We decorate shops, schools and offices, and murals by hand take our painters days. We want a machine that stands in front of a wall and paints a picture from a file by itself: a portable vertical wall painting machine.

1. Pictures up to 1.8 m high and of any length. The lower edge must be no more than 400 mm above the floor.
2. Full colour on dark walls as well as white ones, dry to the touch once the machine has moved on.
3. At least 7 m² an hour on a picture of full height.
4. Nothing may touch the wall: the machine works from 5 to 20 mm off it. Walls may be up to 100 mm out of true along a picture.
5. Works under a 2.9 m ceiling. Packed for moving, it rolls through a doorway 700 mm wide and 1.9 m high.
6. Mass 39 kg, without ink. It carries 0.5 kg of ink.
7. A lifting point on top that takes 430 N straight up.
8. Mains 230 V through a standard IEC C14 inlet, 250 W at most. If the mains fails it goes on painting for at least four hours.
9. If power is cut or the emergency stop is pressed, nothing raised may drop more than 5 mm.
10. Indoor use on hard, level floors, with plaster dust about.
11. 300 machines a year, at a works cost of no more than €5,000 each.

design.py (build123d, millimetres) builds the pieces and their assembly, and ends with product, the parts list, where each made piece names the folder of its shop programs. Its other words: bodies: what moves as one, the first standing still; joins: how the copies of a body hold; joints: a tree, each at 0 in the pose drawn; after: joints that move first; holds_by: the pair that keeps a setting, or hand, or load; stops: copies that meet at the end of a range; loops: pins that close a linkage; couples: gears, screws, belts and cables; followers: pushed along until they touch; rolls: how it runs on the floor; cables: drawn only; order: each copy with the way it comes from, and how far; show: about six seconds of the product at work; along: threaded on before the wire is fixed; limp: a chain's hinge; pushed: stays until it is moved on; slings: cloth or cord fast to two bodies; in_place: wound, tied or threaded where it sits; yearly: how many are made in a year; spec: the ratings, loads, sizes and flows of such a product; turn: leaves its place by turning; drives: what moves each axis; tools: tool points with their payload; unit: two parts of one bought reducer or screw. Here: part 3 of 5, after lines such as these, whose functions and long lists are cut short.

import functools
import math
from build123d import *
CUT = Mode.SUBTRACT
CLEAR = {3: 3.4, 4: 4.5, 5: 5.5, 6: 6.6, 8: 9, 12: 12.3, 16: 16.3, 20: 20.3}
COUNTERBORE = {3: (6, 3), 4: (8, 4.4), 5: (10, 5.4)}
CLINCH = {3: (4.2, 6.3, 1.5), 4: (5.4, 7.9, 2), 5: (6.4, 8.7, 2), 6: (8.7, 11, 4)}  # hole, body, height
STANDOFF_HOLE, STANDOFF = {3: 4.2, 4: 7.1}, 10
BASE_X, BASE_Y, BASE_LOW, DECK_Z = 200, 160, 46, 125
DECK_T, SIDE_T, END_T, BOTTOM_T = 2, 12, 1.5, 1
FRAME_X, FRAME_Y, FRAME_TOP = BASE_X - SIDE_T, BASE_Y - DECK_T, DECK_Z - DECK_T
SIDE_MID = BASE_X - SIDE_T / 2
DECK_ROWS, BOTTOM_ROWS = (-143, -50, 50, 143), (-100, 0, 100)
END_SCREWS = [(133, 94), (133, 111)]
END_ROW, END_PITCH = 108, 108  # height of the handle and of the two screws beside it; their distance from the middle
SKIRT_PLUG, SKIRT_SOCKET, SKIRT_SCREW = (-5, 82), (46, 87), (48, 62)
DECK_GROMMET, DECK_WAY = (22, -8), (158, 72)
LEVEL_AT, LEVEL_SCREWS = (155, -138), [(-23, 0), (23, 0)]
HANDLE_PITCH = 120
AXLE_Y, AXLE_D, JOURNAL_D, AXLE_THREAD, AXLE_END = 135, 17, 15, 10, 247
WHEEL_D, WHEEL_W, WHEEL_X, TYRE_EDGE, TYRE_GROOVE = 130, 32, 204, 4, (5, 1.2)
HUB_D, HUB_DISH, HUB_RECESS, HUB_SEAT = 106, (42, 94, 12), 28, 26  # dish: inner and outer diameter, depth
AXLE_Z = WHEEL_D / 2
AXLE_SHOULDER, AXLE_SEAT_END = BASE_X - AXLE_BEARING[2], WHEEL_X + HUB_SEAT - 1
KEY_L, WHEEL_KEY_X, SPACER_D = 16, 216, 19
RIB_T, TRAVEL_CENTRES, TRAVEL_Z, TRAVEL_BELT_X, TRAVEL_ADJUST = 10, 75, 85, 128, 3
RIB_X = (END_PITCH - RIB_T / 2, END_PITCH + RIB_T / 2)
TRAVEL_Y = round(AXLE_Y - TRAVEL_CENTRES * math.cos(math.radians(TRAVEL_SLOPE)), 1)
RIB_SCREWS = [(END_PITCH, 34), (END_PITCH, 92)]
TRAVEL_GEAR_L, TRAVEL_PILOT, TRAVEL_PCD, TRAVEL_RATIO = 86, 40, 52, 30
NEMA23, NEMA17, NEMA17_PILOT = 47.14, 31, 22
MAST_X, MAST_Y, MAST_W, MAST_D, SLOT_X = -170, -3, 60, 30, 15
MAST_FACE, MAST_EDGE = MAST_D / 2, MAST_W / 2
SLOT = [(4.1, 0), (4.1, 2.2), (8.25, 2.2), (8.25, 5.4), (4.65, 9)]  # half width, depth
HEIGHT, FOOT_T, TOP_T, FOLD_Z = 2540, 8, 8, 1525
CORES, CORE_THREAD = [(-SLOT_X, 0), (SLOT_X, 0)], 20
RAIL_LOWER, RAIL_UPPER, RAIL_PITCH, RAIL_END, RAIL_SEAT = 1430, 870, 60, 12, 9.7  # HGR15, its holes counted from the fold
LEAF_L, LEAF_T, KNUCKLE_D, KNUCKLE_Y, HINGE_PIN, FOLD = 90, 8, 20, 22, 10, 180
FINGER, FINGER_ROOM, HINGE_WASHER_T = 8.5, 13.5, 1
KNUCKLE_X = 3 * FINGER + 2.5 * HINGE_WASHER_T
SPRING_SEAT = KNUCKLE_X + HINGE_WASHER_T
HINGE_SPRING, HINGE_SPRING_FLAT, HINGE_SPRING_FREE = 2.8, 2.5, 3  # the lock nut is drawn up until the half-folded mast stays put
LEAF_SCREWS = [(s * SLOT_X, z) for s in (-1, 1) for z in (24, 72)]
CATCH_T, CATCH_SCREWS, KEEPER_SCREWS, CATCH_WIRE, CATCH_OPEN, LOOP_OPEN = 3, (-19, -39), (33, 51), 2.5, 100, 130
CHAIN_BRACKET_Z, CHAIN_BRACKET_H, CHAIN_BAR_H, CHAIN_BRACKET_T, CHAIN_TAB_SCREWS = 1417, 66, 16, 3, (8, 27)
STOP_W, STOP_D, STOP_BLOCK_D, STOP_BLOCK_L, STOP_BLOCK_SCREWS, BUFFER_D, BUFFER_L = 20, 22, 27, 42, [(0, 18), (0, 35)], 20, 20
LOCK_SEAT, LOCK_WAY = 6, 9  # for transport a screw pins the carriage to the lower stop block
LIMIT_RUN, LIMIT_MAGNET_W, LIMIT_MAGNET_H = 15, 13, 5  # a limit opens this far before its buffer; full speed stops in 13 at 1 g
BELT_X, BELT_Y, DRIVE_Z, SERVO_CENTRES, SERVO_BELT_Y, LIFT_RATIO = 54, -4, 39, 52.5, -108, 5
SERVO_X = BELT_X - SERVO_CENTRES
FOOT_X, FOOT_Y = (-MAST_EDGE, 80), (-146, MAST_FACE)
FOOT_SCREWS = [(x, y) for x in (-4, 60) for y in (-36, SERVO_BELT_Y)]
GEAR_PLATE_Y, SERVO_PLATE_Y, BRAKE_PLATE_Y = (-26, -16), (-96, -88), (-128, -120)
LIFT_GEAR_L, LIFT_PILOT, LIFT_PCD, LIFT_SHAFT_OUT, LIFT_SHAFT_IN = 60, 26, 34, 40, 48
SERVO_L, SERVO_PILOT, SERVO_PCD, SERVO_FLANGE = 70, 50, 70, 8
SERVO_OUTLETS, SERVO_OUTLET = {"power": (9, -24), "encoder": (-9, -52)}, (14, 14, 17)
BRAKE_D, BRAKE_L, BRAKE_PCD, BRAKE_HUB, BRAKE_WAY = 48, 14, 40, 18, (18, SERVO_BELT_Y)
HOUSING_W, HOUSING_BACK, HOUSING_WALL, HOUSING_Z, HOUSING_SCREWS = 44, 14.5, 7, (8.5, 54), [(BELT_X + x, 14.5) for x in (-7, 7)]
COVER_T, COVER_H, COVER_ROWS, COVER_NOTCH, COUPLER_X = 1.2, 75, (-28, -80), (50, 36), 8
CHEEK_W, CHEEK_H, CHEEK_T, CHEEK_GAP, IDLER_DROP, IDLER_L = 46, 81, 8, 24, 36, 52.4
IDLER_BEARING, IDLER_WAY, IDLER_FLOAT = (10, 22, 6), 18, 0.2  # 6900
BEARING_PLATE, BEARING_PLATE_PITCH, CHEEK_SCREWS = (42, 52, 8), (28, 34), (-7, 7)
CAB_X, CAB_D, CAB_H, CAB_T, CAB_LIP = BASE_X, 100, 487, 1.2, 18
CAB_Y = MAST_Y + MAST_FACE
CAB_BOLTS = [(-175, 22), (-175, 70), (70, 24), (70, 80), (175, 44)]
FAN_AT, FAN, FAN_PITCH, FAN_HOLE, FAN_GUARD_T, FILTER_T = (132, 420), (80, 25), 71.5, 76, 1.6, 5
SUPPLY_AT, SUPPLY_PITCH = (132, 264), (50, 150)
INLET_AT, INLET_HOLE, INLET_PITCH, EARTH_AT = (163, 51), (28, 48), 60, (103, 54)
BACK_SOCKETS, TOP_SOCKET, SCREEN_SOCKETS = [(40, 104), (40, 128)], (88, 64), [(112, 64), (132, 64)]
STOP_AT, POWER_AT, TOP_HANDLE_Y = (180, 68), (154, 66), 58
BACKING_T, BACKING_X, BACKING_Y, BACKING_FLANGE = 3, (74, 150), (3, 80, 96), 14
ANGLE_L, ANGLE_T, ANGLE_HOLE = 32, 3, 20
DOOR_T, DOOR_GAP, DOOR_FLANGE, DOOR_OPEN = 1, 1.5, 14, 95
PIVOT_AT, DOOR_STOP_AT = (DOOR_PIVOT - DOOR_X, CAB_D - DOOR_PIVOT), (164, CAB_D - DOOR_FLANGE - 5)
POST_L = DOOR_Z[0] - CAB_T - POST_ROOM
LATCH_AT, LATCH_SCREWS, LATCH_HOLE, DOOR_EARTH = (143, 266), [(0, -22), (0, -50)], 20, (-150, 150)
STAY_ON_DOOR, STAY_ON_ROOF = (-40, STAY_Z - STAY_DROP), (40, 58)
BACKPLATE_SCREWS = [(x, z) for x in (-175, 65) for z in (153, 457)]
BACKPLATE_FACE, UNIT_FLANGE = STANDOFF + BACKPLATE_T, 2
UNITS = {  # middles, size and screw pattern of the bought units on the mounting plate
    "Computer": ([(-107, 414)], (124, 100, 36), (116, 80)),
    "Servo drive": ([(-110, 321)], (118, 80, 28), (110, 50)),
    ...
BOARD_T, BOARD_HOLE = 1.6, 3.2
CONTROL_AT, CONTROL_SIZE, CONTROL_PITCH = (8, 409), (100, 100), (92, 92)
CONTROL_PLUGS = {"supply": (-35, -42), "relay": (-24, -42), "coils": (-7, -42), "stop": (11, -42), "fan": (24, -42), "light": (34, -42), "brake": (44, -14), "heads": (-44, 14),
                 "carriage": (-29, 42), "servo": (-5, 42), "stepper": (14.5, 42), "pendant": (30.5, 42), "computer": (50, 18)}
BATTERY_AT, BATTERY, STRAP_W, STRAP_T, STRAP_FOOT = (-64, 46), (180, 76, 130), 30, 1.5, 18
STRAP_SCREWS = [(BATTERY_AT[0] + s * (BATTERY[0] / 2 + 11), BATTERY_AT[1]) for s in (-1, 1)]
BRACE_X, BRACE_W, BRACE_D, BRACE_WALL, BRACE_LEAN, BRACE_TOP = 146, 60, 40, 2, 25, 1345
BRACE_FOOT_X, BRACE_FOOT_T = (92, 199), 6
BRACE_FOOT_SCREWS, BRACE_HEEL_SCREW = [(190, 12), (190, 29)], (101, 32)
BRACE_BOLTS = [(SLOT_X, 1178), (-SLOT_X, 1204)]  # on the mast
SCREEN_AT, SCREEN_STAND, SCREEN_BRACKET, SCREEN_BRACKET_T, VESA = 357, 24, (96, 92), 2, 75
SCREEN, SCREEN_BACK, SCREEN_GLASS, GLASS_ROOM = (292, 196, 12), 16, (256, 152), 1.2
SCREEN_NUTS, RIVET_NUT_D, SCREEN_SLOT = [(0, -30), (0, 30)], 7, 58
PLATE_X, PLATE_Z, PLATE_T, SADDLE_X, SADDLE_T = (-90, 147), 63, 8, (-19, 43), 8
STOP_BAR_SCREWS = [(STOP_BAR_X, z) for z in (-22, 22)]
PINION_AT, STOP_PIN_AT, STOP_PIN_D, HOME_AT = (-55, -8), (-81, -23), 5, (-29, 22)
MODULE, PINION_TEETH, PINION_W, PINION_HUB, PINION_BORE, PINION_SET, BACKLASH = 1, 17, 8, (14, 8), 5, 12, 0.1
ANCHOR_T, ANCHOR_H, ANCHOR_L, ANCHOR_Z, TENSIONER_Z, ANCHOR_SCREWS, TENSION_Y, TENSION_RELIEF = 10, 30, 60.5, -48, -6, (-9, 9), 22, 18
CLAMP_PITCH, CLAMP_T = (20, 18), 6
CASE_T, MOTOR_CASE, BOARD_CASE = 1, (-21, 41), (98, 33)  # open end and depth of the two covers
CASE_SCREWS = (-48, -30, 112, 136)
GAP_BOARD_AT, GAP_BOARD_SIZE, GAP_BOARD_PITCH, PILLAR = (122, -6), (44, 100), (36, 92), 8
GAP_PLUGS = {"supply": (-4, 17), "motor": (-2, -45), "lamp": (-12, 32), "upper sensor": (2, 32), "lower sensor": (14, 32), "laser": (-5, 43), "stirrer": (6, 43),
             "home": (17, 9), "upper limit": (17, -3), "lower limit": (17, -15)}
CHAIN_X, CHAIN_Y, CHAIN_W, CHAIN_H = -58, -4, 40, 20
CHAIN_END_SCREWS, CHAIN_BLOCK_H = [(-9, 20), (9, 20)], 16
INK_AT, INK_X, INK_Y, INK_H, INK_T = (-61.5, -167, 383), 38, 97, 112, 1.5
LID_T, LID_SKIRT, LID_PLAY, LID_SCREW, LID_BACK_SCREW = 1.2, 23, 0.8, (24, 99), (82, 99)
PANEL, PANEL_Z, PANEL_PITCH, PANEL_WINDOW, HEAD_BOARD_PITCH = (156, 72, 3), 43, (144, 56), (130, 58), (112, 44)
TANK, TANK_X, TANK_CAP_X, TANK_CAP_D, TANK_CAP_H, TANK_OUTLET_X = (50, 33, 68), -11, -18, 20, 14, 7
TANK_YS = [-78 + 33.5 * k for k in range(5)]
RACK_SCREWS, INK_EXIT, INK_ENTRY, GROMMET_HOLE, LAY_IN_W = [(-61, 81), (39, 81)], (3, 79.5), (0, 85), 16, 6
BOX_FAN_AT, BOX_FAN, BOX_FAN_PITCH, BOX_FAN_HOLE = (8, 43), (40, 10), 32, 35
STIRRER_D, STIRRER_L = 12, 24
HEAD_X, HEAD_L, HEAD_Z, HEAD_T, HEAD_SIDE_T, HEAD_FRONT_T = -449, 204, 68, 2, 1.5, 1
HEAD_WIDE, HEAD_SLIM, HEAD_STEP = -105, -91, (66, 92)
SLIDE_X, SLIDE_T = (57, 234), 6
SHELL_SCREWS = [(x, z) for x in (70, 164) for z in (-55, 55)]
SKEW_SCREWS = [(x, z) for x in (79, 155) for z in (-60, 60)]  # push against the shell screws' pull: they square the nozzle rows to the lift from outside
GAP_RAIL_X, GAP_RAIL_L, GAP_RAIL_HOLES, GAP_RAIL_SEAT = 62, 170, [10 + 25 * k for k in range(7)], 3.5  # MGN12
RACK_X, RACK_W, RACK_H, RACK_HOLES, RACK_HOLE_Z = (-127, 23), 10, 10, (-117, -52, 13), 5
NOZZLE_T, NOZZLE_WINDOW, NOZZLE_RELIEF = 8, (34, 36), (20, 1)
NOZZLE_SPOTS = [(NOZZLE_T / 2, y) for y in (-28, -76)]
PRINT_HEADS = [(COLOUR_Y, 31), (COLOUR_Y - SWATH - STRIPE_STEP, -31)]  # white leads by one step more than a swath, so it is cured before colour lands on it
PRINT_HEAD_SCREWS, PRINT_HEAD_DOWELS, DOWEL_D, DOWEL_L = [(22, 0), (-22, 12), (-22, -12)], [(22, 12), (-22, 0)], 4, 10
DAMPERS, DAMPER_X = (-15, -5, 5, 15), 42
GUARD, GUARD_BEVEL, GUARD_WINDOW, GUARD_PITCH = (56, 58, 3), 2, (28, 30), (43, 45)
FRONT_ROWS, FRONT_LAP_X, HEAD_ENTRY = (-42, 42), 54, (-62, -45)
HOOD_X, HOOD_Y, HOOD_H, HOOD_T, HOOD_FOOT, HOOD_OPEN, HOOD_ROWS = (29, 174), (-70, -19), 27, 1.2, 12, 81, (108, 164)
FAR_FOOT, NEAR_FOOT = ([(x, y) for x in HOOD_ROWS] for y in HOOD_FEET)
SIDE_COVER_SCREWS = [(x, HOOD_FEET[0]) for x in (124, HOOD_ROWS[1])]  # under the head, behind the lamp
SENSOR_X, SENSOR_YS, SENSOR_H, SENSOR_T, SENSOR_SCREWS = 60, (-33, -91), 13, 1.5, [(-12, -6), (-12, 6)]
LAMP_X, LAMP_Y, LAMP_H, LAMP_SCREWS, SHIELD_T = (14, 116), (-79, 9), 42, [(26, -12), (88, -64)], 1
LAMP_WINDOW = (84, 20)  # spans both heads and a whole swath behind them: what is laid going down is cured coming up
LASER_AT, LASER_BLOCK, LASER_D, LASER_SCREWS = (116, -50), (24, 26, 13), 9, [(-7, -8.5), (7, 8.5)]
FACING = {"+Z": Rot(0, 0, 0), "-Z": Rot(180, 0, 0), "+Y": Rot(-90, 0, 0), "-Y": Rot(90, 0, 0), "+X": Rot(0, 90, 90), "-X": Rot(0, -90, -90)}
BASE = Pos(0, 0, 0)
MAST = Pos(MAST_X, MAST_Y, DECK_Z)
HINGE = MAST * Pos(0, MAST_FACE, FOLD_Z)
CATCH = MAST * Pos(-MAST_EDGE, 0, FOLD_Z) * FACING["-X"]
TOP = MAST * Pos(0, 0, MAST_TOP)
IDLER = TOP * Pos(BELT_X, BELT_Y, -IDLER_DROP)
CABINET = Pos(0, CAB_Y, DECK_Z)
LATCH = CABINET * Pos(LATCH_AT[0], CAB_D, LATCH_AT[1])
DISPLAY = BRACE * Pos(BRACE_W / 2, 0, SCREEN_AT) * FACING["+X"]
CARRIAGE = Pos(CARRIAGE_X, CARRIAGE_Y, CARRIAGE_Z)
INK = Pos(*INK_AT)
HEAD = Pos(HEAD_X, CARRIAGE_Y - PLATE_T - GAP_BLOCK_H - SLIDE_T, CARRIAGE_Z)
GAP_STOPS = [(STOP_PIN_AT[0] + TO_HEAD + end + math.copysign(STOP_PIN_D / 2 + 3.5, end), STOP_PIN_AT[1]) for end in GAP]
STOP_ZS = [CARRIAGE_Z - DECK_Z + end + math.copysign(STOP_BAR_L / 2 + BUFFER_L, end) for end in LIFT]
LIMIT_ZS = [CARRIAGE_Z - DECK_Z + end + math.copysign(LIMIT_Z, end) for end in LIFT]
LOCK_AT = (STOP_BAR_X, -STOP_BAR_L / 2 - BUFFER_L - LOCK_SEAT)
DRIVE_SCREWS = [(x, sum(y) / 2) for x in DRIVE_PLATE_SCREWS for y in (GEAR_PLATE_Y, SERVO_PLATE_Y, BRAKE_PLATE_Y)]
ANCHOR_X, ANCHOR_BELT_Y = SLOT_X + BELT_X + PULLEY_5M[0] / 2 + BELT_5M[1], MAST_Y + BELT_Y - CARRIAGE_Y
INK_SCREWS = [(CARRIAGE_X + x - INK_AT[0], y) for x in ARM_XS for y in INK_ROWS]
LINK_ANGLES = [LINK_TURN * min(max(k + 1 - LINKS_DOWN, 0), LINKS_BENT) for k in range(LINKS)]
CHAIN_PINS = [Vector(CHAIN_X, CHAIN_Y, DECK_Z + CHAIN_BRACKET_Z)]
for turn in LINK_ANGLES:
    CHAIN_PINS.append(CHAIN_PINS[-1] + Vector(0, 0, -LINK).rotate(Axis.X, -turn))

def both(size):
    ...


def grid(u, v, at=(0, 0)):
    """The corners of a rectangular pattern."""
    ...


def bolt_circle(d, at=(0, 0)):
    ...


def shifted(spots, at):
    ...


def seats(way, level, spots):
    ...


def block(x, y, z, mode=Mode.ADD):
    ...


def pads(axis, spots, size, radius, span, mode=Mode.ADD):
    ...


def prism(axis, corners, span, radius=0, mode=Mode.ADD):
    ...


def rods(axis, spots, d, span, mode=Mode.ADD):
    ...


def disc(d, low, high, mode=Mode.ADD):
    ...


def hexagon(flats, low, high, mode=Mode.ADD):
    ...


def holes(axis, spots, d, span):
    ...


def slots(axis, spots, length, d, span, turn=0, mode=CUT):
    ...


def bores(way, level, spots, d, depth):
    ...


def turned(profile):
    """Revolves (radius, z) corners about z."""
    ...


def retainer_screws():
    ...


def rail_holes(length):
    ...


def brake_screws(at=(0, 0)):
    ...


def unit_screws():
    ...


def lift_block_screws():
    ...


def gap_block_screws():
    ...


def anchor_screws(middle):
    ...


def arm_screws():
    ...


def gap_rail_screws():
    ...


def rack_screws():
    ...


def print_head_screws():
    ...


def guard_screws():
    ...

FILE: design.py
def make_hinge_pin():
    head = -KNUCKLE_X - HINGE_WASHER_T
    with BuildPart() as p:
        disc(16, head - 7, head)
        disc(HINGE_PIN - 0.04, head, head + MAST_W)
        disc(8, head + MAST_W, head + MAST_W + 13)
        hexagon(5, head - 7, head - 3, CUT)
    return p.part


def make_hinge_washer():
    with BuildPart() as p:
        disc(KNUCKLE_D, *both(HINGE_WASHER_T / 2))
        disc(HINGE_PIN + 0.2, *both(HINGE_WASHER_T), CUT)
    return p.part


def make_hinge_spring():
    bore, rim = HINGE_PIN / 2 + 0.1, KNUCKLE_D / 2
    with BuildPart() as p:
        turned([(bore, HINGE_SPRING - HINGE_SPRING_FLAT), (rim, 0), (rim, HINGE_SPRING_FLAT), (bore, HINGE_SPRING)])
    return p.part


def fan(frame, pitch, hole):
    size, depth = frame
    with BuildPart() as p:
        pads("Z", [(0, 0)], (size, size), 4, (0, depth))
        disc(0.95 * size, 0, depth, CUT)
        disc(0.4 * size, 1, depth)
        with PolarLocations(size / 3, 4, 45):
            with Locations((0, 0, depth - 1)):
                Box(size / 3, 3, 2)
        with PolarLocations(0.31 * size, 7):
            with Locations((0, 0, 0.44 * depth)):
                Box(0.29 * size, 0.7 * depth, 1.2, rotation=(50, 0, 0))
        holes("Z", grid(pitch, pitch), hole, (0, depth))
    return p.part


def fan_guard(across, pitch, screw):
    with BuildPart() as p:
        with BuildSketch():
            for r in range(across // 2, 5, -7):
                Circle(r + 0.6)
                Circle(r - 0.6, mode=CUT)
            for turn in (45, -45):
                Rectangle(pitch * math.sqrt(2), 2, rotation=turn)
            with GridLocations(pitch, pitch, 2, 2):
                Circle(screw)
                Circle(CLEAR[screw] / 2, mode=CUT)
        extrude(amount=FAN_GUARD_T)
    return p.part


def fan_filter(frame, pitch, screw):
    with BuildPart() as p:
        pads("Z", [(0, 0)], (frame[0], frame[0]), 4, (0, FILTER_T))
        holes("Z", grid(pitch, pitch), CLEAR[screw], (0, FILTER_T))
    return p.part


def make_power_supply():
    with BuildPart() as p:
        block(both(57.5), (0, 30), both(107.5))
        block((-45, 45), (20, 28), (-107.5, -92), CUT)  # terminal bay, under its cover
        bores("+Y", 30, [(10, 55)], 56, 1)
        bores("-Y", 0, grid(*SUPPLY_PITCH), 4, 6)
    return p.part


def make_mains_inlet():
    with BuildPart() as p:
        pads("Y", [(0, 0)], (44, 72), 3, (-3, 0))
        pads("Y", [(0, 0)], [v - 0.6 for v in INLET_HOLE], 2, (0, 30))
        prism("Y", [(-12, -22), (12, -22), (12, -11), (7, -6), (-7, -6), (-12, -11)], (-3, 14), mode=CUT)
        pads("Y", [(-7, -16), (0, -12), (7, -16)], (2, 4), 0.5, (0, 14))
        block(both(11), (-4, -3), (-3, 5))  # fuse drawer
        prism("Z", [(-9, -3), (-9, -4), (9, -7), (9, -3)], (9, 21))  # rocker
        holes("Y", grid(0, INLET_PITCH), CLEAR[3], (-3, 0))
    return p.part


def panel_body(d, flange, depth):
    """A threaded barrel through a panel, with its flange on the panel's face."""
    disc(flange, 0, 2)
    disc(d, -depth, 0)


def round_socket(d):
    with BuildPart() as p:
        panel_body(d, d + 3, 10)
        disc(d - 1, 2, 8)
        disc(d - 4, 2, 8, CUT)
    return p.part


def round_plug(d):
    insert, shell, nut, tail = d / 2 - 2, d / 2 - 0.5, d / 2 + 1.2, d / 2 - 2.5
    with BuildPart() as p:
        turned([(0, 2), (insert, 2), (insert, 8), (shell, 8), (shell, 3), (nut, 3), (nut, 12), (shell, 12), (shell, 26), (tail, 30), (tail, 36), (0, 36)])
        block(both(d / 2), both(3), (30, 35))  # cord clamp
    return p.part


def make_socket_cap():
    with BuildPart() as p:
        turned([(0, 8), (7.5, 8), (7.5, 3), (9.2, 3), (9.2, 10), (8, 11), (2, 11), (2, 14), (0, 14)])
    return p.part


def make_screen_plug():
    with BuildPart() as p:
        panel_body(12, 15, 14)
        turned([(0, 2), (6, 2), (6, 26), (3.5, 36), (0, 36)])
    return p.part


def make_stop_button():
    with BuildPart() as p:
        panel_body(16, 22, 30)
        disc(20, 2, 5)
    return p.part


def make_stop_button_cap():
    with BuildPart() as p:
        disc(17, 5, 12)
        fillet(p.edges().sort_by(Axis.Z)[-1], 3)
    return p.part


def make_power_button():
    with BuildPart() as p:
        panel_body(12, 15, 20)
    return p.part


def make_power_button_cap():
    with BuildPart() as p:
        disc(9, 2, 4)
    return p.part


def make_earth_lug():
    with BuildPart() as p:
        disc(9, 0, 0.8)
        block(both(2.5), (0, 16), (0, 0.8))
        block(both(2.5), (8, 16), (0, 4))
        disc(5.3, 0, 0.8, CUT)
    return p.part


def make_coupler():
    with BuildPart() as p:
        block(both(20), (-10, 0), (5, 17))
        block((-4, 8), (-8, -2), (17, 19))
        block(both(5), (-2, 0), (-3.5, 5))
        holes("Y", [(0, 0)], CLEAR[3], (-2, 0))
    return p.part


def cabinet_unit(name):
    _, (width, height, depth), pitch = UNITS[name]
    with BuildPart() as p:
        block(both(width / 2), (0, UNIT_FLANGE), both(height / 2))
        block(both(width / 2 - 8), (0, depth), both(height / 2))
        for z in range(20, height - 6, 8):  # fins above the terminal row
            block(both(width / 2), (depth - 5, depth), (z - height / 2, z + 4 - height / 2), CUT)
        holes("Y", grid(*pitch), CLEAR[3], (0, UNIT_FLANGE))
    return p.part


def make_battery():
    with BuildPart() as p:
        block(both(BATTERY[0] / 2), both(BATTERY[1] / 2), (0, BATTERY[2]))
        fillet(p.edges(), 4)
    return p.part


def make_screen():
    front = SCREEN_BACK + SCREEN[2]
    with BuildPart() as p:
        for z, size in ((0, (190, 112)), (SCREEN_BACK, (214, 136))):
            with BuildSketch(Plane.XY.offset(z)):
                RectangleRounded(*size, 12)
        loft()
        pads("Z", [(0, 0)], SCREEN, 5, (SCREEN_BACK, front))
        chamfer(p.faces().filter_by(Axis.Z).sort_by(Axis.Z)[1].outer_wire().edges(), 4)
        block(both(SCREEN_GLASS[0] / 2 + GLASS_ROOM), both(SCREEN_GLASS[1] / 2 + GLASS_ROOM), (front - 2, front), CUT)
        bores("-Z", 0, grid(VESA, VESA), 4, 8)
    return p.part


def make_screen_glass():
    with BuildPart() as p:
        block(both(SCREEN_GLASS[0] / 2), both(SCREEN_GLASS[1] / 2), (-2, -0.5))
    return p.part


def ink_tank():
    width, depth, height = TANK
    pads("Z", [(TANK_X, 0)], TANK, 3, (0, height))
    pads("Z", [(TANK_X, 0)], (width - 2, depth - 2), 2, (1, height - 1), CUT)
    rods("Z", [(INK_SCREWS[0][0], 0)], 12, (0, 4))
    bores("-Z", 0, [(INK_SCREWS[0][0], 0)], 10, 3)  # punt
    rods("Z", [(TANK_CAP_X, 0)], TANK_CAP_D, (height, height + TANK_CAP_H))
    holes("Z", [(TANK_CAP_X, -8)], 1, (height - 1, height + TANK_CAP_H))  # vent
    rods("Z", [(TANK_OUTLET_X, 8)], 4, (4, height + 2))  # dip tube
    holes("Z", [(TANK_OUTLET_X, 8)], 2, (4, height + 2))


def make_ink_tank():
    with BuildPart() as p:
        ink_tank()
    return p.part


def make_white_ink_tank():
    cap = TANK[2] + TANK_CAP_H
    with BuildPart() as p:  # its cap carries the stirrer's gear motor
        ink_tank()
        rods("Z", [(TANK_CAP_X, 0)], STIRRER_D, (cap, cap + STIRRER_L))
        holes("Z", [(TANK_CAP_X, 0)], 3.1, (TANK[2] - 1, cap + 2))
        holes("Z", [(TANK_CAP_X, 0)], 8.2, (cap + 1.9, cap + 10.1))
    return p.part


def make_stirrer():
    cap = TANK[2] + TANK_CAP_H
    with BuildPart() as p:
        disc(3, 6, cap + 2)
        disc(8, cap + 2, cap + 10)
        block(both(8), both(0.5), (6, 22))
    return p.part


def make_head_board():
    with BuildPart() as p:
        pads("Z", [(0, 0)], (122, 52), 2, (0, BOARD_T))
        for y in range(-20, 21, 5):
            block(both(30), (y - 0.8, y + 0.8), (BOARD_T, 11))  # heat sink, along the draught
        for side in (-1, 1):
            block((side * 38, side * 48), both(14), (BOARD_T, 10))  # plugs
        holes("Z", grid(*HEAD_BOARD_PITCH), BOARD_HOLE, (0, BOARD_T))
    return p.part


def make_print_head():
    with BuildPart() as p:
        pads("X", [(0, 0)], [v - 0.4 for v in NOZZLE_WINDOW], 3.5, (0.1, NOZZLE_T))
        pads("X", [(0, 0)], (52, 54), 3, (NOZZLE_T, NOZZLE_T + 4))
        block((NOZZLE_T + 4, 42), both(17), both(22))
        block((18, 38), (17, 19), (4, 20))  # ribbon socket
        rods("X", [(0, z) for z in DAMPERS], 3, (42, 50))
        holes("X", PRINT_HEAD_SCREWS, CLEAR[3], (NOZZLE_T, NOZZLE_T + 4))
        holes("X", PRINT_HEAD_DOWELS, DOWEL_D + 0.02, (NOZZLE_T, NOZZLE_T + 4))
    return p.part


def make_nozzle_face():
    with BuildPart() as p:
        pads("X", [(0, 0)], [v - 0.6 for v in GUARD_WINDOW], 2.5, (0.3 - GUARD[2], 0.1))
    return p.part


def make_nozzle_cap():
    with BuildPart() as p:  # clings to a guard's four screws; a syringe on its port primes and purges the head
        pads("Z", [(0, 0)], GUARD, 3, (0, 6))
        pads("Z", [(0, 0)], GUARD_WINDOW, 2.5, (0, 2), CUT)
        disc(6, 6, 12)
        disc(2, 0, 12, CUT)
    return p.part


def make_damper():
    with BuildPart() as p:
        pads("Z", [(16, 0)], (32, 22), 5, both(4))
        rods("X", [(0, 0)], 5, (32, 38))
        bores("-X", 0, [(0, 0)], 3, 8)
    return p.part


def make_manifold():
    with BuildPart() as p:
        pads("X", [(0, 0)], (10, 40), 2, (0, 10))
        rods("X", [(0, 0)], 5, (10, 16))
        bores("-X", 0, [(0, z) for z in DAMPERS], 5, 6)
    return p.part


def make_wall_sensor():
    with BuildPart() as p:
        disc(12, -16, 40)
        disc(10, 40, 52)
        disc(9, -16, -15, CUT)
    return p.part


def make_laser():
    with BuildPart() as p:
        disc(LASER_D - 0.05, -15, 15)
        disc(4, -15, -13, CUT)
    return p.part

def make_lamp():
    middle = sum(LAMP_Y) / 2
    with BuildPart() as p:
        pads("X", [(middle, -LAMP_H / 2)], (LAMP_Y[1] - LAMP_Y[0], LAMP_H), 2, LAMP_X)
        pads("X", [(middle, -LAMP_H / 2)], LAMP_WINDOW, 2, (LAMP_X[0], LAMP_X[0] + 2), CUT)
        rods("Y", grid(88, 24, (sum(LAMP_X) / 2, -LAMP_H / 2)), 5, (LAMP_Y[1], LAMP_Y[1] + 1))  # case screws
        slots("X", [(middle + y, -LAMP_H / 2) for y in (-24, -18, -12, 12, 18, 24)], 30, 3, (LAMP_X[1] - 6, LAMP_X[1]), 90)
        pads("Z", [(57, middle)], (40, 40), 3, (-LAMP_H - 3, -LAMP_H))  # fan
        holes("Z", LAMP_SCREWS, CLEAR[3], (-LAMP_H, 0))
    return p.part


# ---- Standard small parts, by names such as "Cap screw M4x12"

SMALL_PARTS = {"Cap screw": "ISO4762", "Button screw": "ISO7380", "Sunk screw": "ISO10642", "Set screw": "ISO4026", "Nut": "ISO4032", "Lock nut": "ISO7040",
               "Washer": "thick washer DIN 7349", "Clinch nut": "CLINCH", "Standoff": "STANDOFF", "Stud": "STUD", "Slot nut": "spring-ball slot nut for 30 series profile,",
               "Rivet nut": "flush rivet nut", "Pillar": "brass hexagon pillar, male and female,", "Panel nut": "fine-thread panel nut", "Low screw": "extra-low head socket screw",
               "Flange screw": "flanged button head screw", "Draw screw": "fully threaded socket head screw", "Hard clinch nut": "CLINCH"}


def small_part_size(name):
    kind, _, size = name.rpartition(" M")
    d, _, length = size.partition("x")
    return kind, int(d), int(length or 0)


@functools.cache
def make_small_part(name):
    kind, d, length = small_part_size(name)
    r, key = d / 2, {3: 2, 4: 2.5, 5: 3, 6: 4, 8: 5}.get(d)
    shank = [(0, -length), (0.76 * r, -length), (r, 0.24 * r - length)]
    with BuildPart() as p:
        if kind in ("Cap screw", "Draw screw"):
            head = {3: 5.5, 4: 7, 5: 8.5, 6: 10}[d] / 2
            turned(shank + [(r, 0), (head, 0), (head, 0.9 * d), (0.9 * head, d), (0, d)])
            hexagon({3: 2.5, 4: 3, 5: 4, 6: 5}[d], 0.45 * d, d, CUT)
        elif kind == "Button screw":
            head = min(1.9 * r, 5.25)
            with BuildSketch(Plane.XZ):
                with BuildLine():
                    Polyline((0.8 * r, 0.55 * d), (0, 0.55 * d), *shank, (r, 0), (head, 0), (head, 0.08 * d))
                    RadiusArc((head, 0.08 * d), (0.8 * r, 0.55 * d), -0.8 * d)
                make_face()
            revolve(axis=Axis.Z)
            hexagon(key, 0.2 * d, d, CUT)
        elif kind == "Low screw":
            turned(shank + [(r, 0), (0.9 * d, 0), (0.9 * d, 0.3 * d), (0, 0.3 * d)])
            hexagon(key, -0.1 * d, d, CUT)
        elif kind == "Flange screw":
            turned(shank + [(r, 0), (1.18 * d, 0), (1.18 * d, 0.2 * d), (0.9 * d, 0.2 * d), (r, 0.55 * d), (0, 0.55 * d)])
            hexagon(key, 0.2 * d, d, CUT)
        elif kind == "Sunk screw":
            turned(shank + [(r, -0.62 * d), (1.12 * d, 0), (0, 0)])
            hexagon(key, -0.44 * d, 0, CUT)
        elif kind == "Set screw":
            turned(shank + [(r, 0), (0, 0)])
            hexagon(r, -r, 0, CUT)
        elif kind == "Stud":
            turned([(0, 0), (r, 0), (r, length - 0.24 * r), (0.76 * r, length), (0, length)])
        elif kind == "Pillar":
            hexagon(5.5, 0, length)
            disc(d, -6, 0)
            disc(d, 2, length, CUT)
        else:
            if kind == "Nut":
                hexagon({4: 7, 5: 8}[d], 0, {4: 3.2, 5: 4.7}[d])
            elif kind == "Lock nut":
                flats, body, top = {8: (13, 6.8, 9.2), 10: (16, 8.4, 11.4)}[d]
                hexagon(flats, 0, body)
                disc(0.88 * flats, body, top)
            elif kind == "Washer":
                across, thick = {4: (12, 1.6), 6: (17, 3), 10: (25, 4)}[d]
                disc(across, 0, thick)
            elif kind in ("Clinch nut", "Hard clinch nut"):
                disc(CLINCH[d][0], -0.9, 0)
                disc(CLINCH[d][1], 0, CLINCH[d][2])
            elif kind == "Standoff":
                disc(STANDOFF_HOLE[d], 0, length)
            elif kind == "Rivet nut":
                disc(RIVET_NUT_D, -11, 0)
            elif kind == "Panel nut":
                hexagon(d + 3, 0, 3)
            elif kind == "Slot nut":
                half = [(3.9, -0.6), (3.9, -2.2), (7.8, -2.2), (7.8, -5), (4.8, -8)]
                prism("Y", half + [(-x, z) for x, z in half[::-1]], both(8))
                rods("Z", [(0, 5.5)], 3, (-SLOT[-1][1], -8))  # the sprung ball on the slot's floor keeps the nut where it is put
            disc(1.05 * d if kind == "Washer" else d, -20, 20, CUT)
    return p.part


def plain_round(d, length):
    with BuildPart() as p:
        disc(d, 0, length)
        chamfer(p.edges().filter_by(GeomType.CIRCLE), 0.3)
    return p.part


# ---- Places

AXLES = [Pos(0, y, AXLE_Z) * FACING["+X"] for y in (AXLE_Y, -AXLE_Y)]
WHEELS = [Pos(x, y, AXLE_Z) * FACING[way] for y in (AXLE_Y, -AXLE_Y) for x, way in ((WHEEL_X, "+X"), (-WHEEL_X, "-X"))]
AXLE_BEARINGS = [wheel * Pos(0, 0, AXLE_SHOULDER - WHEEL_X) for wheel in WHEELS]
AXLE_PULLEY = AXLES[0] * Pos(0, 0, TRAVEL_BELT_X)
KEYS = [axle * Pos(0, JOURNAL_D / 2, z) for axle in AXLES for z in (WHEEL_KEY_X, -WHEEL_KEY_X)] + [AXLE_PULLEY * Pos(0, AXLE_D / 2)]
TRAVEL_GEAR = Pos(RIB_X[0], TRAVEL_Y, TRAVEL_Z) * FACING["+X"]
TRAVEL_MOTOR, TRAVEL_PULLEY = TRAVEL_GEAR * Pos(0, 0, -TRAVEL_GEAR_L), TRAVEL_GEAR * Pos(0, 0, TRAVEL_BELT_X - RIB_X[0])
LIFT_GEAR, LIFT_PULLEY, INPUT_PULLEY, BRAKE, PULLEY_BEARING = (MAST * Pos(BELT_X, y, DRIVE_Z) * FACING["+Y"]
                                                               for y in (GEAR_PLATE_Y[0], BELT_Y, SERVO_BELT_Y, BRAKE_PLATE_Y[0], HOUSING_BACK - HOUSING_WALL))
SERVO, SERVO_PULLEY = (MAST * Pos(SERVO_X, y, DRIVE_Z) * FACING["-Y"] for y in (SERVO_PLATE_Y[1], SERVO_BELT_Y))
COUPLER = MAST * Pos(COUPLER_X, FOOT_Y[0] - COVER_T, FOOT_T / 2)
RAILS = [MAST * Pos(-SLOT_X, -MAST_FACE, FOLD_Z) * Rot(0, turn, 0) for turn in (180, 0)]
STOP_BLOCKS = [MAST * Pos(SLOT_X, -MAST_FACE, z) * Rot(0, turn, 0) for z, turn in zip(STOP_ZS, (180, 0))]
LEAVES = [HINGE * Rot(0, 180, 0), HINGE]
HINGE_AXIS = HINGE * Pos(0, KNUCKLE_Y, 0) * FACING["-X"]
CHEEKS = [IDLER * Rot(0, 0, turn) * Pos(0, CHEEK_GAP / 2) for turn in (0, 180)]
LIFT_BEARINGS = [cheek * Pos(0, CHEEK_T + IDLER_FLOAT) * FACING["+Y"] for cheek in CHEEKS] + [PULLEY_BEARING]
CHAIN_BRACKET = MAST * Pos(0, 0, CHAIN_BRACKET_Z)
LINK_PLACES = [Pos(pin) * Rot(-turn, 0, 0) for pin, turn in zip(CHAIN_PINS, LINK_ANGLES)]
ROOF = CABINET * Pos(0, 0, CAB_H)
POSTS = [CABINET * place for place in seats("+Z", CAB_T, [PIVOT_AT, DOOR_STOP_AT]) + seats("-Z", CAB_H - CAB_T, [PIVOT_AT, DOOR_STOP_AT])]
SOCKETS = [CABINET * place for place in seats("-Y", 0, BACK_SOCKETS) + seats("+Z", CAB_H, [TOP_SOCKET])] + seats("-Y", -BASE_Y, [SKIRT_SOCKET])
LUGS = [CABINET * place for place in seats("+Y", CAB_T, [EARTH_AT]) + seats("-Y", CAB_D - DOOR_T, [DOOR_EARTH])] + [seats("-Y", FRAME_Y - END_T, [(-END_PITCH, END_ROW)])[0] * Rot(0, 0, -90)]
EYES = [CABINET * seats("-Y", CAB_D - DOOR_T, [STAY_ON_DOOR])[0] * Rot(0, 0, 90), ROOF * seats("-Z", -CAB_T - BACKING_T, [STAY_ON_ROOF])[0]]
UNIT_PLACES = {name: [CABINET * Pos(x, BACKPLATE_FACE, z) for x, z in middles] for name, (middles, _, _) in UNITS.items()}
CONTROL = CABINET * Pos(CONTROL_AT[0], 2 * STANDOFF, CONTROL_AT[1]) * FACING["+Y"]
GAP_BOARD = CARRIAGE * Pos(GAP_BOARD_AT[0], PILLAR, GAP_BOARD_AT[1]) * FACING["+Y"] * Rot(0, 0, 180)
GAP_MOTOR = CARRIAGE * seats("-Y", 0, [PINION_AT])[0] * Rot(0, 0, 90)
LOCK = CARRIAGE * seats("-Y", -PLATE_T - LOCK_WAY, [LOCK_AT])[0]
TANKS = [INK * Pos(0, y, INK_T) for y in TANK_YS]
STIRRER = TANKS[-1] * Pos(TANK_CAP_X, 0)
INK_PANEL = INK * Pos(INK_X, 0, PANEL_Z) * FACING["+X"]
HEAD_BOARD = INK_PANEL * Pos(0, 0, PANEL[2] - STANDOFF) * FACING["-Z"]
SENSOR_BRACKETS = [HEAD * Pos(SENSOR_X, SENSOR_YS[0], HEAD_Z), HEAD * Pos(SENSOR_X, SENSOR_YS[1], -HEAD_Z) * FACING["-Z"]]
SENSORS = [bracket * Pos(0, 0, SENSOR_H) * FACING["+X"] for bracket in SENSOR_BRACKETS]
LASER = HEAD * Pos(*LASER_AT, HEAD_Z + HOOD_H)
DAMPER_PLACES = [HEAD * Pos(DAMPER_X, y, z + step) for y, z in PRINT_HEADS for step in DAMPERS]


def slot_fixing(name, screw, body, datum, way, face, spots, grip):
    """Screws through a piece of thickness grip, and their nuts in the mast's slots."""
    out = 1 if way[0] == "+" else -1
    return {name: (screw, body, datum, way, face + out * grip, spots), name + " nuts": (f"Slot nut M{small_part_size(screw)[1]}", body, datum, way, face, spots)}


def clinch_fixing(name, screw, body, datum, way, face, spots, grip, nut="Clinch nut"):
    """Screws whose heads lie on face, and their clinch nuts behind a stack of thickness grip."""
    out = 1 if way[0] == "+" else -1
    back = "+-"[out > 0] + way[1]
    return {name: (screw, body, datum, way, face, spots), name + " nuts": (f"{nut} M{small_part_size(screw)[1]}", body, datum, back, face - out * grip, spots)}


# Screws on the drives, the carriage and the head go in with medium thread lock.
FIXINGS = {  # what it holds: piece, body, datum, the way its head looks, the level of its seat, spots
    **{name: fixing for tray, s in (("panel", 1), ("beam", -1)) for side, way, x in (("wall side", "-X", -BASE_X), ("room side", "+X", BASE_X))
       for name, fixing in clinch_fixing(f"{tray} {side}", "Cap screw M5x12", "frame", BASE, way, x - math.copysign(COUNTERBORE[5][1], x), [(s * y, z) for y, z in END_SCREWS],
                                         SIDE_T - COUNTERBORE[5][1] + END_T).items()},
    "bearing retainers": ("Flange screw M5x10", "frame", BASE, "+X", BASE_X, retainer_screws()),
    "deck": ("Button screw M5x10", "frame", BASE, "+Z", DECK_Z, [(x, y) for x in both(SIDE_MID) for y in DECK_ROWS if y != DECK_ROWS[2]] + RIB_SCREWS),
    "deck in cabinet": ("Low screw M5x10", "frame", BASE, "+Z", DECK_Z, grid(2 * SIDE_MID, 0, (0, DECK_ROWS[2]))),
    **clinch_fixing("deck end", "Button screw M5x8", "frame", BASE, "+Z", DECK_Z, [(0, DECK_ROWS[-1])], DECK_T + END_T),
    **clinch_fixing("deck beam", "Button screw M5x8", "frame", BASE, "+Z", DECK_Z, [(0, DECK_ROWS[0])], DECK_T + END_T),
    **clinch_fixing("skirt", "Button screw M5x8", "frame", BASE, "-Y", -BASE_Y, [SKIRT_SCREW], DECK_T + END_T),
    "bottom": ("Button screw M4x8", "frame", BASE, "-Z", BASE_LOW - BOTTOM_T, [(x, y) for x in both(SIDE_MID) for y in BOTTOM_ROWS]),
    "handle washers": ("Washer M6", "frame", BASE, "-Y", FRAME_Y - END_T, grid(HANDLE_PITCH, 0, (0, END_ROW))),
    "base handle": ("Cap screw M6x16", "frame", BASE, "-Y", FRAME_Y - END_T - 3, grid(HANDLE_PITCH, 0, (0, END_ROW))),
    "base earth": ("Button screw M5x10", "frame", BASE, "+Y", FRAME_Y, [(-END_PITCH, END_ROW)]),
    "base earth nut": ("Nut M5", "frame", LUGS[2], "+Z", 0.8, [(0, 0)]),
    **clinch_fixing("level", "Button screw M3x10", "frame", BASE, "+Z", DECK_Z + 4, shifted(LEVEL_SCREWS, LEVEL_AT), 4 + DECK_T + END_T),
    "pendant socket": ("Panel nut M16", "frame", BASE, "+Y", -FRAME_Y, [SKIRT_SOCKET]),
    "motor plate": ("Button screw M5x10", "frame", BASE, "+Y", FRAME_Y, [(END_PITCH, END_ROW)]),
    "travel gearbox": ("Button screw M5x18", "frame", TRAVEL_GEAR, "+Z", RIB_T, bolt_circle(TRAVEL_PCD)),
    "travel motor": ("Cap screw M4x12", "frame", TRAVEL_MOTOR, "-Z", -5, grid(NEMA23, NEMA23)),
    "travel pulley": ("Set screw M4x4", "travel pulley", TRAVEL_PULLEY, "+X", 7 + 4, [(0, 0)]),
    "axle pulley": ("Set screw M4x4", "drive axle", AXLE_PULLEY, "+X", AXLE_D / 2 + 4, [(0, 0)]),
    **{f"wheel washer {k}": ("Washer M10", ("drive axle", "idle axle")[k // 2], wheel, "+Z", HUB_SEAT, [(0, 0)]) for k, wheel in enumerate(WHEELS)},
    **{f"wheel nut {k}": ("Lock nut M10", ("drive axle", "idle axle")[k // 2], wheel, "+Z", HUB_SEAT + 4, [(0, 0)]) for k, wheel in enumerate(WHEELS)},
    "mast foot": ("Button screw M6x10", "frame", MAST, "-Z", -DECK_T, FOOT_SCREWS),
    "mast": ("Sunk screw M8x25", "frame", MAST, "-Z", 0, CORES),
    "drive plates": ("Sunk screw M4x16", "frame", MAST, "-Z", 0, DRIVE_SCREWS),
    "lift gearbox": ("Cap screw M4x12", "frame", MAST, "+Y", GEAR_PLATE_Y[1] - COUNTERBORE[4][1], bolt_circle(LIFT_PCD, (BELT_X, DRIVE_Z))),
    "pulley housing": ("Cap screw M4x35", "frame", MAST, "+Y", HOUSING_BACK - COUNTERBORE[4][1], HOUSING_SCREWS),  # tightened once the bearing has centred it
    "brake": ("Button screw M3x20", "frame", BRAKE, "-Z", -BRAKE_L, brake_screws()),
    "brake hub": ("Set screw M4x4", "lift input", BRAKE, "-Y", -5 - 4, [(0, 4)]),
    "servo": ("Cap screw M5x16", "frame", SERVO, "+Z", SERVO_PLATE_Y[1] - SERVO_PLATE_Y[0], bolt_circle(SERVO_PCD)),
    "servo pulley": ("Set screw M4x4", "lift rotor", SERVO_PULLEY, "+X", 7 + 4, [(0, 0)]),
    "input pulley": ("Set screw M4x4", "lift input", INPUT_PULLEY, "+X", 5 + 4, [(0, 0)]),
    "lift pulley": ("Set screw M4x4", "lift pulley", LIFT_PULLEY, "+X", 5 + 4, [(0, 0)]),
    "idler pulley": ("Set screw M4x4", "idler", IDLER * FACING["+Y"], "+X", 5 + 4, [(0, 0)]),
    "drive cover wall side": ("Button screw M3x8", "frame", MAST, "-X", FOOT_X[0] - COVER_T, [(y, FOOT_T / 2) for y in COVER_ROWS]),
    "drive cover room side": ("Button screw M3x8", "frame", MAST, "+X", FOOT_X[1] + COVER_T, [(y, FOOT_T / 2) for y in COVER_ROWS]),
    "coupler": ("Cap screw M3x10", "frame", COUPLER, "-Y", -2, [(0, 0)]),
    "lower rail": ("Cap screw M4x18", "frame", RAILS[0], "-Y", -RAIL_SEAT, rail_holes(RAIL_LOWER)),
    "upper rail": ("Cap screw M4x18", "upper mast", RAILS[1], "-Y", -RAIL_SEAT, rail_holes(RAIL_UPPER)),
    **slot_fixing("lower stop", "Cap screw M5x30", "frame", STOP_BLOCKS[0], "-Y", 0, STOP_BLOCK_SCREWS, STOP_BLOCK_D - COUNTERBORE[5][1]),
    **slot_fixing("upper stop", "Cap screw M5x30", "upper mast", STOP_BLOCKS[1], "-Y", 0, STOP_BLOCK_SCREWS, STOP_BLOCK_D - COUNTERBORE[5][1]),
    **slot_fixing("lower limit", "Sunk screw M5x12", "frame", MAST, "-Y", -MAST_FACE, [(SLOT_X, LIMIT_ZS[0])], LIMIT_MAGNET_H),
    **slot_fixing("upper limit", "Sunk screw M5x12", "upper mast", MAST, "-Y", -MAST_FACE, [(SLOT_X, LIMIT_ZS[1])], LIMIT_MAGNET_H),
    **slot_fixing("lower leaf", "Button screw M6x16", "frame", LEAVES[0], "+Y", 0, LEAF_SCREWS, LEAF_T),
    **slot_fixing("upper leaf", "Button screw M6x16", "upper mast", LEAVES[1], "+Y", 0, LEAF_SCREWS, LEAF_T),
    "hinge pin": ("Lock nut M8", "frame", HINGE_AXIS, "+Z", SPRING_SEAT + HINGE_SPRING, [(0, 0)]),
    **slot_fixing("mast latch", "Sunk screw M4x10", "frame", CATCH, "+Z", 0, [(0, y) for y in CATCH_SCREWS], CATCH_T),
    **slot_fixing("keeper", "Sunk screw M4x10", "upper mast", CATCH, "+Z", 0, [(0, y) for y in KEEPER_SCREWS], CATCH_T),
    "top plate": ("Sunk screw M8x25", "upper mast", TOP, "+Z", TOP_T, CORES),
    "cheeks": ("Sunk screw M3x16", "upper mast", TOP, "+Z", TOP_T, grid(2 * CHEEK_SCREWS[1], CHEEK_GAP + CHEEK_T - 2, (BELT_X, BELT_Y))),
    **{f"bearing plate {k}": ("Cap screw M4x10", "upper mast", cheek, "+Y", CHEEK_T + BEARING_PLATE[2] - COUNTERBORE[4][1], grid(*BEARING_PLATE_PITCH)) for k, cheek in enumerate(CHEEKS)},
    **slot_fixing("chain bracket", "Low screw M5x10", "frame", CHAIN_BRACKET, "+X", MAST_EDGE, [(0, z) for z in CHAIN_TAB_SCREWS], CHAIN_BRACKET_T),
    **clinch_fixing("chain top", "Button screw M4x16", "frame", Pos(CHAIN_PINS[0]), "-Y", CHAIN_H / 2 - 3, CHAIN_END_SCREWS, CAB_Y + CHAIN_BRACKET_T - CHAIN_Y - CHAIN_H / 2 + 3,
                    "Hard clinch nut"),
    **slot_fixing("angle on mast", "Cap screw M6x10", "frame", ROOF, "+Y", 0, grid(2 * SLOT_X, 0, (MAST_X, ANGLE_HOLE)), ANGLE_T),
    **clinch_fixing("angle on roof", "Cap screw M6x10", "frame", ROOF, "+Z", ANGLE_T, grid(2 * SLOT_X, 0, (MAST_X, ANGLE_HOLE)), ANGLE_T + CAB_T),
    **slot_fixing("brace", "Button screw M6x10", "frame", MAST, "+Y", MAST_FACE, BRACE_BOLTS, BRACE_WALL),
    **clinch_fixing("brace toe", "Button screw M5x10", "frame", ROOF, "+Z", BRACE_FOOT_T, BRACE_FOOT_SCREWS, BRACE_FOOT_T + CAB_T),
    "brace heel": ("Button screw M5x8", "frame", ROOF, "-Z", -CAB_T, [BRACE_HEEL_SCREW]),
    "screen bracket": ("Button screw M5x10", "frame", DISPLAY, "+Z", SCREEN_BRACKET_T, SCREEN_NUTS),
    "screen bracket nuts": ("Rivet nut M5", "frame", DISPLAY, "+Z", 0, SCREEN_NUTS),
    "screen": ("Button screw M4x8", "frame", DISPLAY, "-Z", SCREEN_STAND - SCREEN_BRACKET_T, grid(VESA, VESA)),
    **clinch_fixing("cabinet", "Button screw M6x10", "frame", CABINET, "+Z", CAB_T, CAB_BOLTS, CAB_T + DECK_T),
    "top handle": ("Cap screw M6x16", "frame", ROOF, "-Z", -CAB_T - BACKING_T, grid(HANDLE_PITCH, 0, (0, TOP_HANDLE_Y))),
    **{f"door stop {k}": ("Cap screw M6x10", "frame", post, "+Z", POST_L, [(0, 0)]) for k, post in enumerate(POSTS[1::2])},
    "fan": ("Button screw M4x16", "frame", CABINET, "-Y", -FILTER_T - FAN_GUARD_T, grid(FAN_PITCH, FAN_PITCH, FAN_AT)),
    "supply": ("Button screw M4x6", "frame", CABINET, "-Y", 0, grid(*SUPPLY_PITCH, SUPPLY_AT)),
    **clinch_fixing("inlet", "Button screw M3x8", "frame", CABINET, "-Y", -3, grid(0, INLET_PITCH, INLET_AT), 3 + CAB_T),
    "earth": ("Button screw M5x10", "frame", CABINET, "-Y", 0, [EARTH_AT]),
    "earth nut": ("Nut M5", "frame", LUGS[0], "+Z", 0.8, [(0, 0)]),
    "door studs": ("Stud M5x10", "door", CABINET, "-Y", CAB_D, [DOOR_EARTH, STAY_ON_DOOR]),
    "stay stud": ("Stud M5x10", "frame", ROOF, "-Z", -CAB_T, [STAY_ON_ROOF]),
    "door earth nut": ("Nut M5", "door", LUGS[1], "+Z", 0.8, [(0, 0)]),
    "back sockets": ("Panel nut M16", "frame", CABINET, "+Y", CAB_T, BACK_SOCKETS),
    "top socket": ("Panel nut M20", "frame", ROOF, "-Z", -CAB_T, [TOP_SOCKET]),
    "stop button": ("Panel nut M16", "frame", ROOF, "-Z", -CAB_T, [STOP_AT]),
    "screen sockets": ("Panel nut M12", "frame", ROOF, "-Z", -CAB_T, SCREEN_SOCKETS),
    "power button": ("Panel nut M12", "frame", ROOF, "-Z", -CAB_T, [POWER_AT]),
    **clinch_fixing("strap", "Button screw M4x8", "frame", CABINET, "+Z", CAB_T + STRAP_T, STRAP_SCREWS, STRAP_T + CAB_T + DECK_T),
    "mounting plate": ("Button screw M4x8", "frame", CABINET, "+Y", BACKPLATE_FACE, BACKPLATE_SCREWS),
    "mounting plate nuts": ("Standoff M4x10", "frame", CABINET, "+Y", 0, BACKPLATE_SCREWS),
    "units": ("Button screw M3x6", "frame", CABINET, "+Y", BACKPLATE_FACE + UNIT_FLANGE, unit_screws()),
    "control board": ("Button screw M3x6", "frame", CONTROL, "+Z", BOARD_T, grid(*CONTROL_PITCH)),
    "control board nuts": ("Standoff M3x10", "frame", CONTROL, "+Z", -STANDOFF, grid(*CONTROL_PITCH)),
    "door latch": ("Button screw M3x6", "door", LATCH, "-Y", -DOOR_T, LATCH_SCREWS),
    "latch washer": ("Washer M4", "door latch", LATCH, "-Y", -9, [(0, 0)]),
    "latch cam": ("Button screw M4x8", "door latch", LATCH, "-Y", -10.6, [(0, 0)]),
    "lift blocks": ("Cap screw M4x16", "carriage", CARRIAGE, "-Y", COUNTERBORE[4][1] - PLATE_T, lift_block_screws()),
    "stop bar": ("Cap screw M5x20", "carriage", CARRIAGE, "-Y", COUNTERBORE[5][1] - PLATE_T, STOP_BAR_SCREWS),
    "gap blocks": ("Cap screw M3x8", "carriage", CARRIAGE, "+Y", -COUNTERBORE[3][1], gap_block_screws()),
    "gap motor": ("Cap screw M3x8", "carriage", CARRIAGE, "-Y", COUNTERBORE[3][1] - PLATE_T, grid(NEMA17, NEMA17, PINION_AT)),
    "belt anchors": ("Cap screw M4x12", "carriage", CARRIAGE, "-Y", COUNTERBORE[4][1] - PLATE_T, anchor_screws(ANCHOR_Z) + anchor_screws(TENSIONER_Z)),
    "belt tension": ("Draw screw M4x65", "carriage", CARRIAGE, "+Z", TENSIONER_Z + ANCHOR_H / 2, [(ANCHOR_X + ANCHOR_T / 2, TENSION_Y)]),
    "belt clamps": ("Cap screw M3x16", "carriage", CARRIAGE, "+X", ANCHOR_X + ANCHOR_T, [spot for z in (ANCHOR_Z, TENSIONER_Z) for spot in grid(*CLAMP_PITCH, (ANCHOR_BELT_Y, z))]),
    "box arms": ("Button screw M4x16", "carriage", CARRIAGE, "+Y", 0, arm_screws()),
    "gap board pillars": ("Pillar M3x8", "carriage", GAP_BOARD, "+Z", -PILLAR, grid(*GAP_BOARD_PITCH)),
    "gap board": ("Button screw M3x6", "carriage", GAP_BOARD, "+Z", BOARD_T, grid(*GAP_BOARD_PITCH)),
    **{f"covers {way}": ("Button screw M3x6", "carriage", CARRIAGE, way, z, [(x, -PLATE_T / 2) for x in CASE_SCREWS]) for way, z in zip(("-Z", "+Z"), both(PLATE_Z + CASE_T))},
    "chain end": ("Button screw M4x35", "carriage", Pos(CHAIN_PINS[-1]), "-Y", CHAIN_H / 2 - 3, CHAIN_END_SCREWS),
    "ink box": ("Button screw M4x8", "carriage", INK, "+Z", INK_T, INK_SCREWS),
    **clinch_fixing("tank rack", "Button screw M3x6", "carriage", INK, "-X", -INK_X, RACK_SCREWS, 2 * INK_T),
    **clinch_fixing("box fan", "Button screw M3x20", "carriage", INK, "+Y", INK_Y + BOX_FAN[1] + FILTER_T + FAN_GUARD_T, grid(BOX_FAN_PITCH, BOX_FAN_PITCH, BOX_FAN_AT),
                    FAN_GUARD_T + FILTER_T + BOX_FAN[1] + INK_T),
    **clinch_fixing("panel", "Button screw M3x8", "carriage", INK_PANEL, "+Z", PANEL[2], grid(*PANEL_PITCH), PANEL[2] + INK_T),
    "head board": ("Button screw M3x6", "carriage", HEAD_BOARD, "+Z", BOARD_T, grid(*HEAD_BOARD_PITCH)),
    "head board nuts": ("Standoff M3x10", "carriage", HEAD_BOARD, "+Z", -STANDOFF, grid(*HEAD_BOARD_PITCH)),
    **clinch_fixing("lid outer", "Button screw M4x6", "carriage", INK, "-Y", -INK_Y - LID_T, [LID_SCREW], LID_T + INK_T),
    **clinch_fixing("lid back", "Button screw M4x6", "carriage", INK, "-X", -INK_X - LID_T, [LID_BACK_SCREW], LID_T + INK_T),
    "pinion": ("Set screw M3x4", "gap rotor", GAP_MOTOR, "+X", 2 + 4, [(0, PINION_SET - PINION_HUB[1] / 2)]),
    "gap rails": ("Cap screw M3x8", "head", HEAD, "+Y", SLIDE_T + GAP_RAIL_SEAT, gap_rail_screws()),
    "rack": ("Button screw M3x14", "head", HEAD, "+Y", SLIDE_T + RACK_W, rack_screws()),
    "gap stops": ("Cap screw M4x5", "head", HEAD, "+Y", SLIDE_T, GAP_STOPS),
    **clinch_fixing("head shell", "Button screw M4x12", "head", HEAD, "+Y", SLIDE_T, SHELL_SCREWS, SLIDE_T + HEAD_T),
    "head skew": ("Set screw M4x6", "head", HEAD, "+Y", SLIDE_T, SKEW_SCREWS),
    "print heads": ("Cap screw M3x10", "head", HEAD, "+X", NOZZLE_T + 4, print_head_screws()),
    "guards": ("Sunk screw M3x10", "head", HEAD, "-X", -GUARD[2], guard_screws()),
    "nozzle plate above": ("Button screw M3x8", "head", HEAD, "+Z", HEAD_Z, NOZZLE_SPOTS),
    "nozzle plate below": ("Button screw M3x8", "head", HEAD, "-Z", -HEAD_Z - SHIELD_T, NOZZLE_SPOTS),
    "front cover": ("Button screw M3x6", "head", HEAD, "-Y", HEAD_WIDE, [(NOZZLE_T / 2, z) for z in FRONT_ROWS]),
    **clinch_fixing("cover lap", "Button screw M3x6", "head", HEAD, "-Y", HEAD_WIDE, [(FRONT_LAP_X, z) for z in FRONT_ROWS], HEAD_FRONT_T + HEAD_SIDE_T),
    **clinch_fixing("side cover", "Button screw M3x6", "head", HEAD, "-Z", -HEAD_Z, SIDE_COVER_SCREWS, HEAD_T + HEAD_SIDE_T),
    **clinch_fixing("hood far", "Button screw M3x8", "head", HEAD, "+Z", HEAD_Z + HOOD_T, FAR_FOOT, HOOD_T + HEAD_T + HEAD_SIDE_T),
    **clinch_fixing("hood near", "Button screw M3x6", "head", HEAD, "+Z", HEAD_Z + HOOD_T, NEAR_FOOT, HOOD_T + HEAD_T),
    **clinch_fixing("upper bracket", "Button screw M3x6", "head", SENSOR_BRACKETS[0], "+Z", SENSOR_T, SENSOR_SCREWS, SENSOR_T + HEAD_T),
    **clinch_fixing("lower bracket", "Button screw M3x6", "head", SENSOR_BRACKETS[1], "+Z", SENSOR_T, SENSOR_SCREWS, SENSOR_T + HEAD_T),
    **{f"sensor {k} {way}": ("Panel nut M12", "head", sensor, way, z, [(0, 0)]) for k, sensor in enumerate(SENSORS) for way, z in (("+Z", 0), ("-Z", -SENSOR_T))},
    **clinch_fixing("lamp", "Cap screw M3x50", "head", HEAD, "-Z", -HEAD_Z - SHIELD_T - LAMP_H, LAMP_SCREWS, LAMP_H + SHIELD_T + HEAD_T),
    **clinch_fixing("laser block", "Button screw M3x16", "head", LASER, "+Z", LASER_BLOCK[2], LASER_SCREWS, LASER_BLOCK[2] + HOOD_T),
    "laser": ("Set screw M3x8", "head", LASER, "+Y", (LASER_D - 0.05) / 2 + 8, [(0, LASER_BLOCK[2] / 2)]),
}

SMALL_PLACES, FIXING_COPIES = {}, {}
for holds, (piece, _, datum, *where) in FIXINGS.items():
    laid = SMALL_PLACES.setdefault(piece, [])
    FIXING_COPIES[holds] = [f"{piece}-{len(laid) + k + 1}" for k in range(len(where[-1]))]
    laid += [datum * place for place in seats(*where)]


def each(places, piece):
    return [place * piece for place in places]


def small(name):
    return each(SMALL_PLACES[name], make_small_part(name))


# ---- Cable ways

def on(body, datum, *points):
    return [(body, (datum * Pos(p)).position) for p in points]


def eased(corners, radius):
    """Points and directions along a way whose corners are rounded."""
    legs = [b[1] - a[1] for a, b in zip(corners, corners[1:])]
    cuts = [0] + [radius * math.tan(math.radians(min(a.get_angle(b), 150)) / 2) for a, b in zip(legs, legs[1:])] + [0]
    share = [min(1, 0.95 * leg.length / max(a + b, 1e-6)) for leg, a, b in zip(legs, cuts, cuts[1:])]
    way = [(*corners[0], legs[0].normalized())]
    for k, (body, corner) in enumerate(corners[1:-1]):
        cut, before, after = cuts[k + 1] * min(share[k:k + 2]), legs[k].normalized(), legs[k + 1].normalized()
        way += [(body, corner - before * cut, before), (body, corner + after * cut, after)] if cut > 0.5 else [(body, corner, after)]
    return way + [(*corners[-1], legs[-1].normalized())]


def cable(d, colour, way):
    return {"d": d, "finish": colour + " rubber", "through": [[body, [round(v, 2) for v in at], [round(v, 3) for v in heading]] for body, at, heading in way]}


def lead(d, colour, corners):
    return cable(d, colour, eased(corners, 3.5 * d))


def terminal(unit, x, copy=0):
    """A place in the terminal row of a unit, in the cabinet's frame."""
    middles, (_, height, depth), _ = UNITS[unit]
    return middles[copy][0] + x, BACKPLATE_FACE + depth, middles[copy][1] - height / 2 + 9


def control_plug(name):
    return tuple((CABINET.inverse() * CONTROL * Pos(*CONTROL_PLUGS[name], BOARD_T)).position)


def wire_to_supply(d, colour, start, x):
    """A lead that goes up under the supply's terminal cover."""
    x, y, z = SUPPLY_AT[0] + x, CAB_T + 24, SUPPLY_AT[1] - 92
    return lead(d, colour, on("frame", CABINET, *start, (x, y, z - 40), (x, y, z)))


def wire(d, colour, start, end, depth=70):
    """A lead between two terminals that face the door."""
    return lead(d, colour, on("frame", CABINET, start, (start[0], depth, start[2]), (end[0], depth, end[2]), end))


def wire_to_roof(d, colour, start, spot, hangs):
    return lead(d, colour, on("frame", CABINET, start, (start[0], 72, start[2]), (*spot, CAB_H - hangs - 35), (*spot, CAB_H - hangs)))


def through_deck(start, turn, drop):
    """From a terminal down through the grommet in the cabinet's floor, where four leads lie round its middle."""
    x, y, _ = Vector(DECK_WAY[0], DECK_WAY[1] - CAB_Y) + Vector(3.5, 0).rotate(Axis.Z, turn)
    return on("frame", CABINET, start, (start[0], y + 10, start[2]), (x, y, 40), (x, y, -drop))


def servo_outlet(name, reach):
    """The last straight of a lead into one of the servo's outlets."""
    (y, z), x = SERVO_OUTLETS[name], -30 - SERVO_OUTLET[0] / 2 - 1
    return on("frame", SERVO, (x, y, z + reach), (x, y, z))


def gap_plug(name, height=20):
    return on("carriage", GAP_BOARD, (*GAP_PLUGS[name], BOARD_T), (*GAP_PLUGS[name], height))
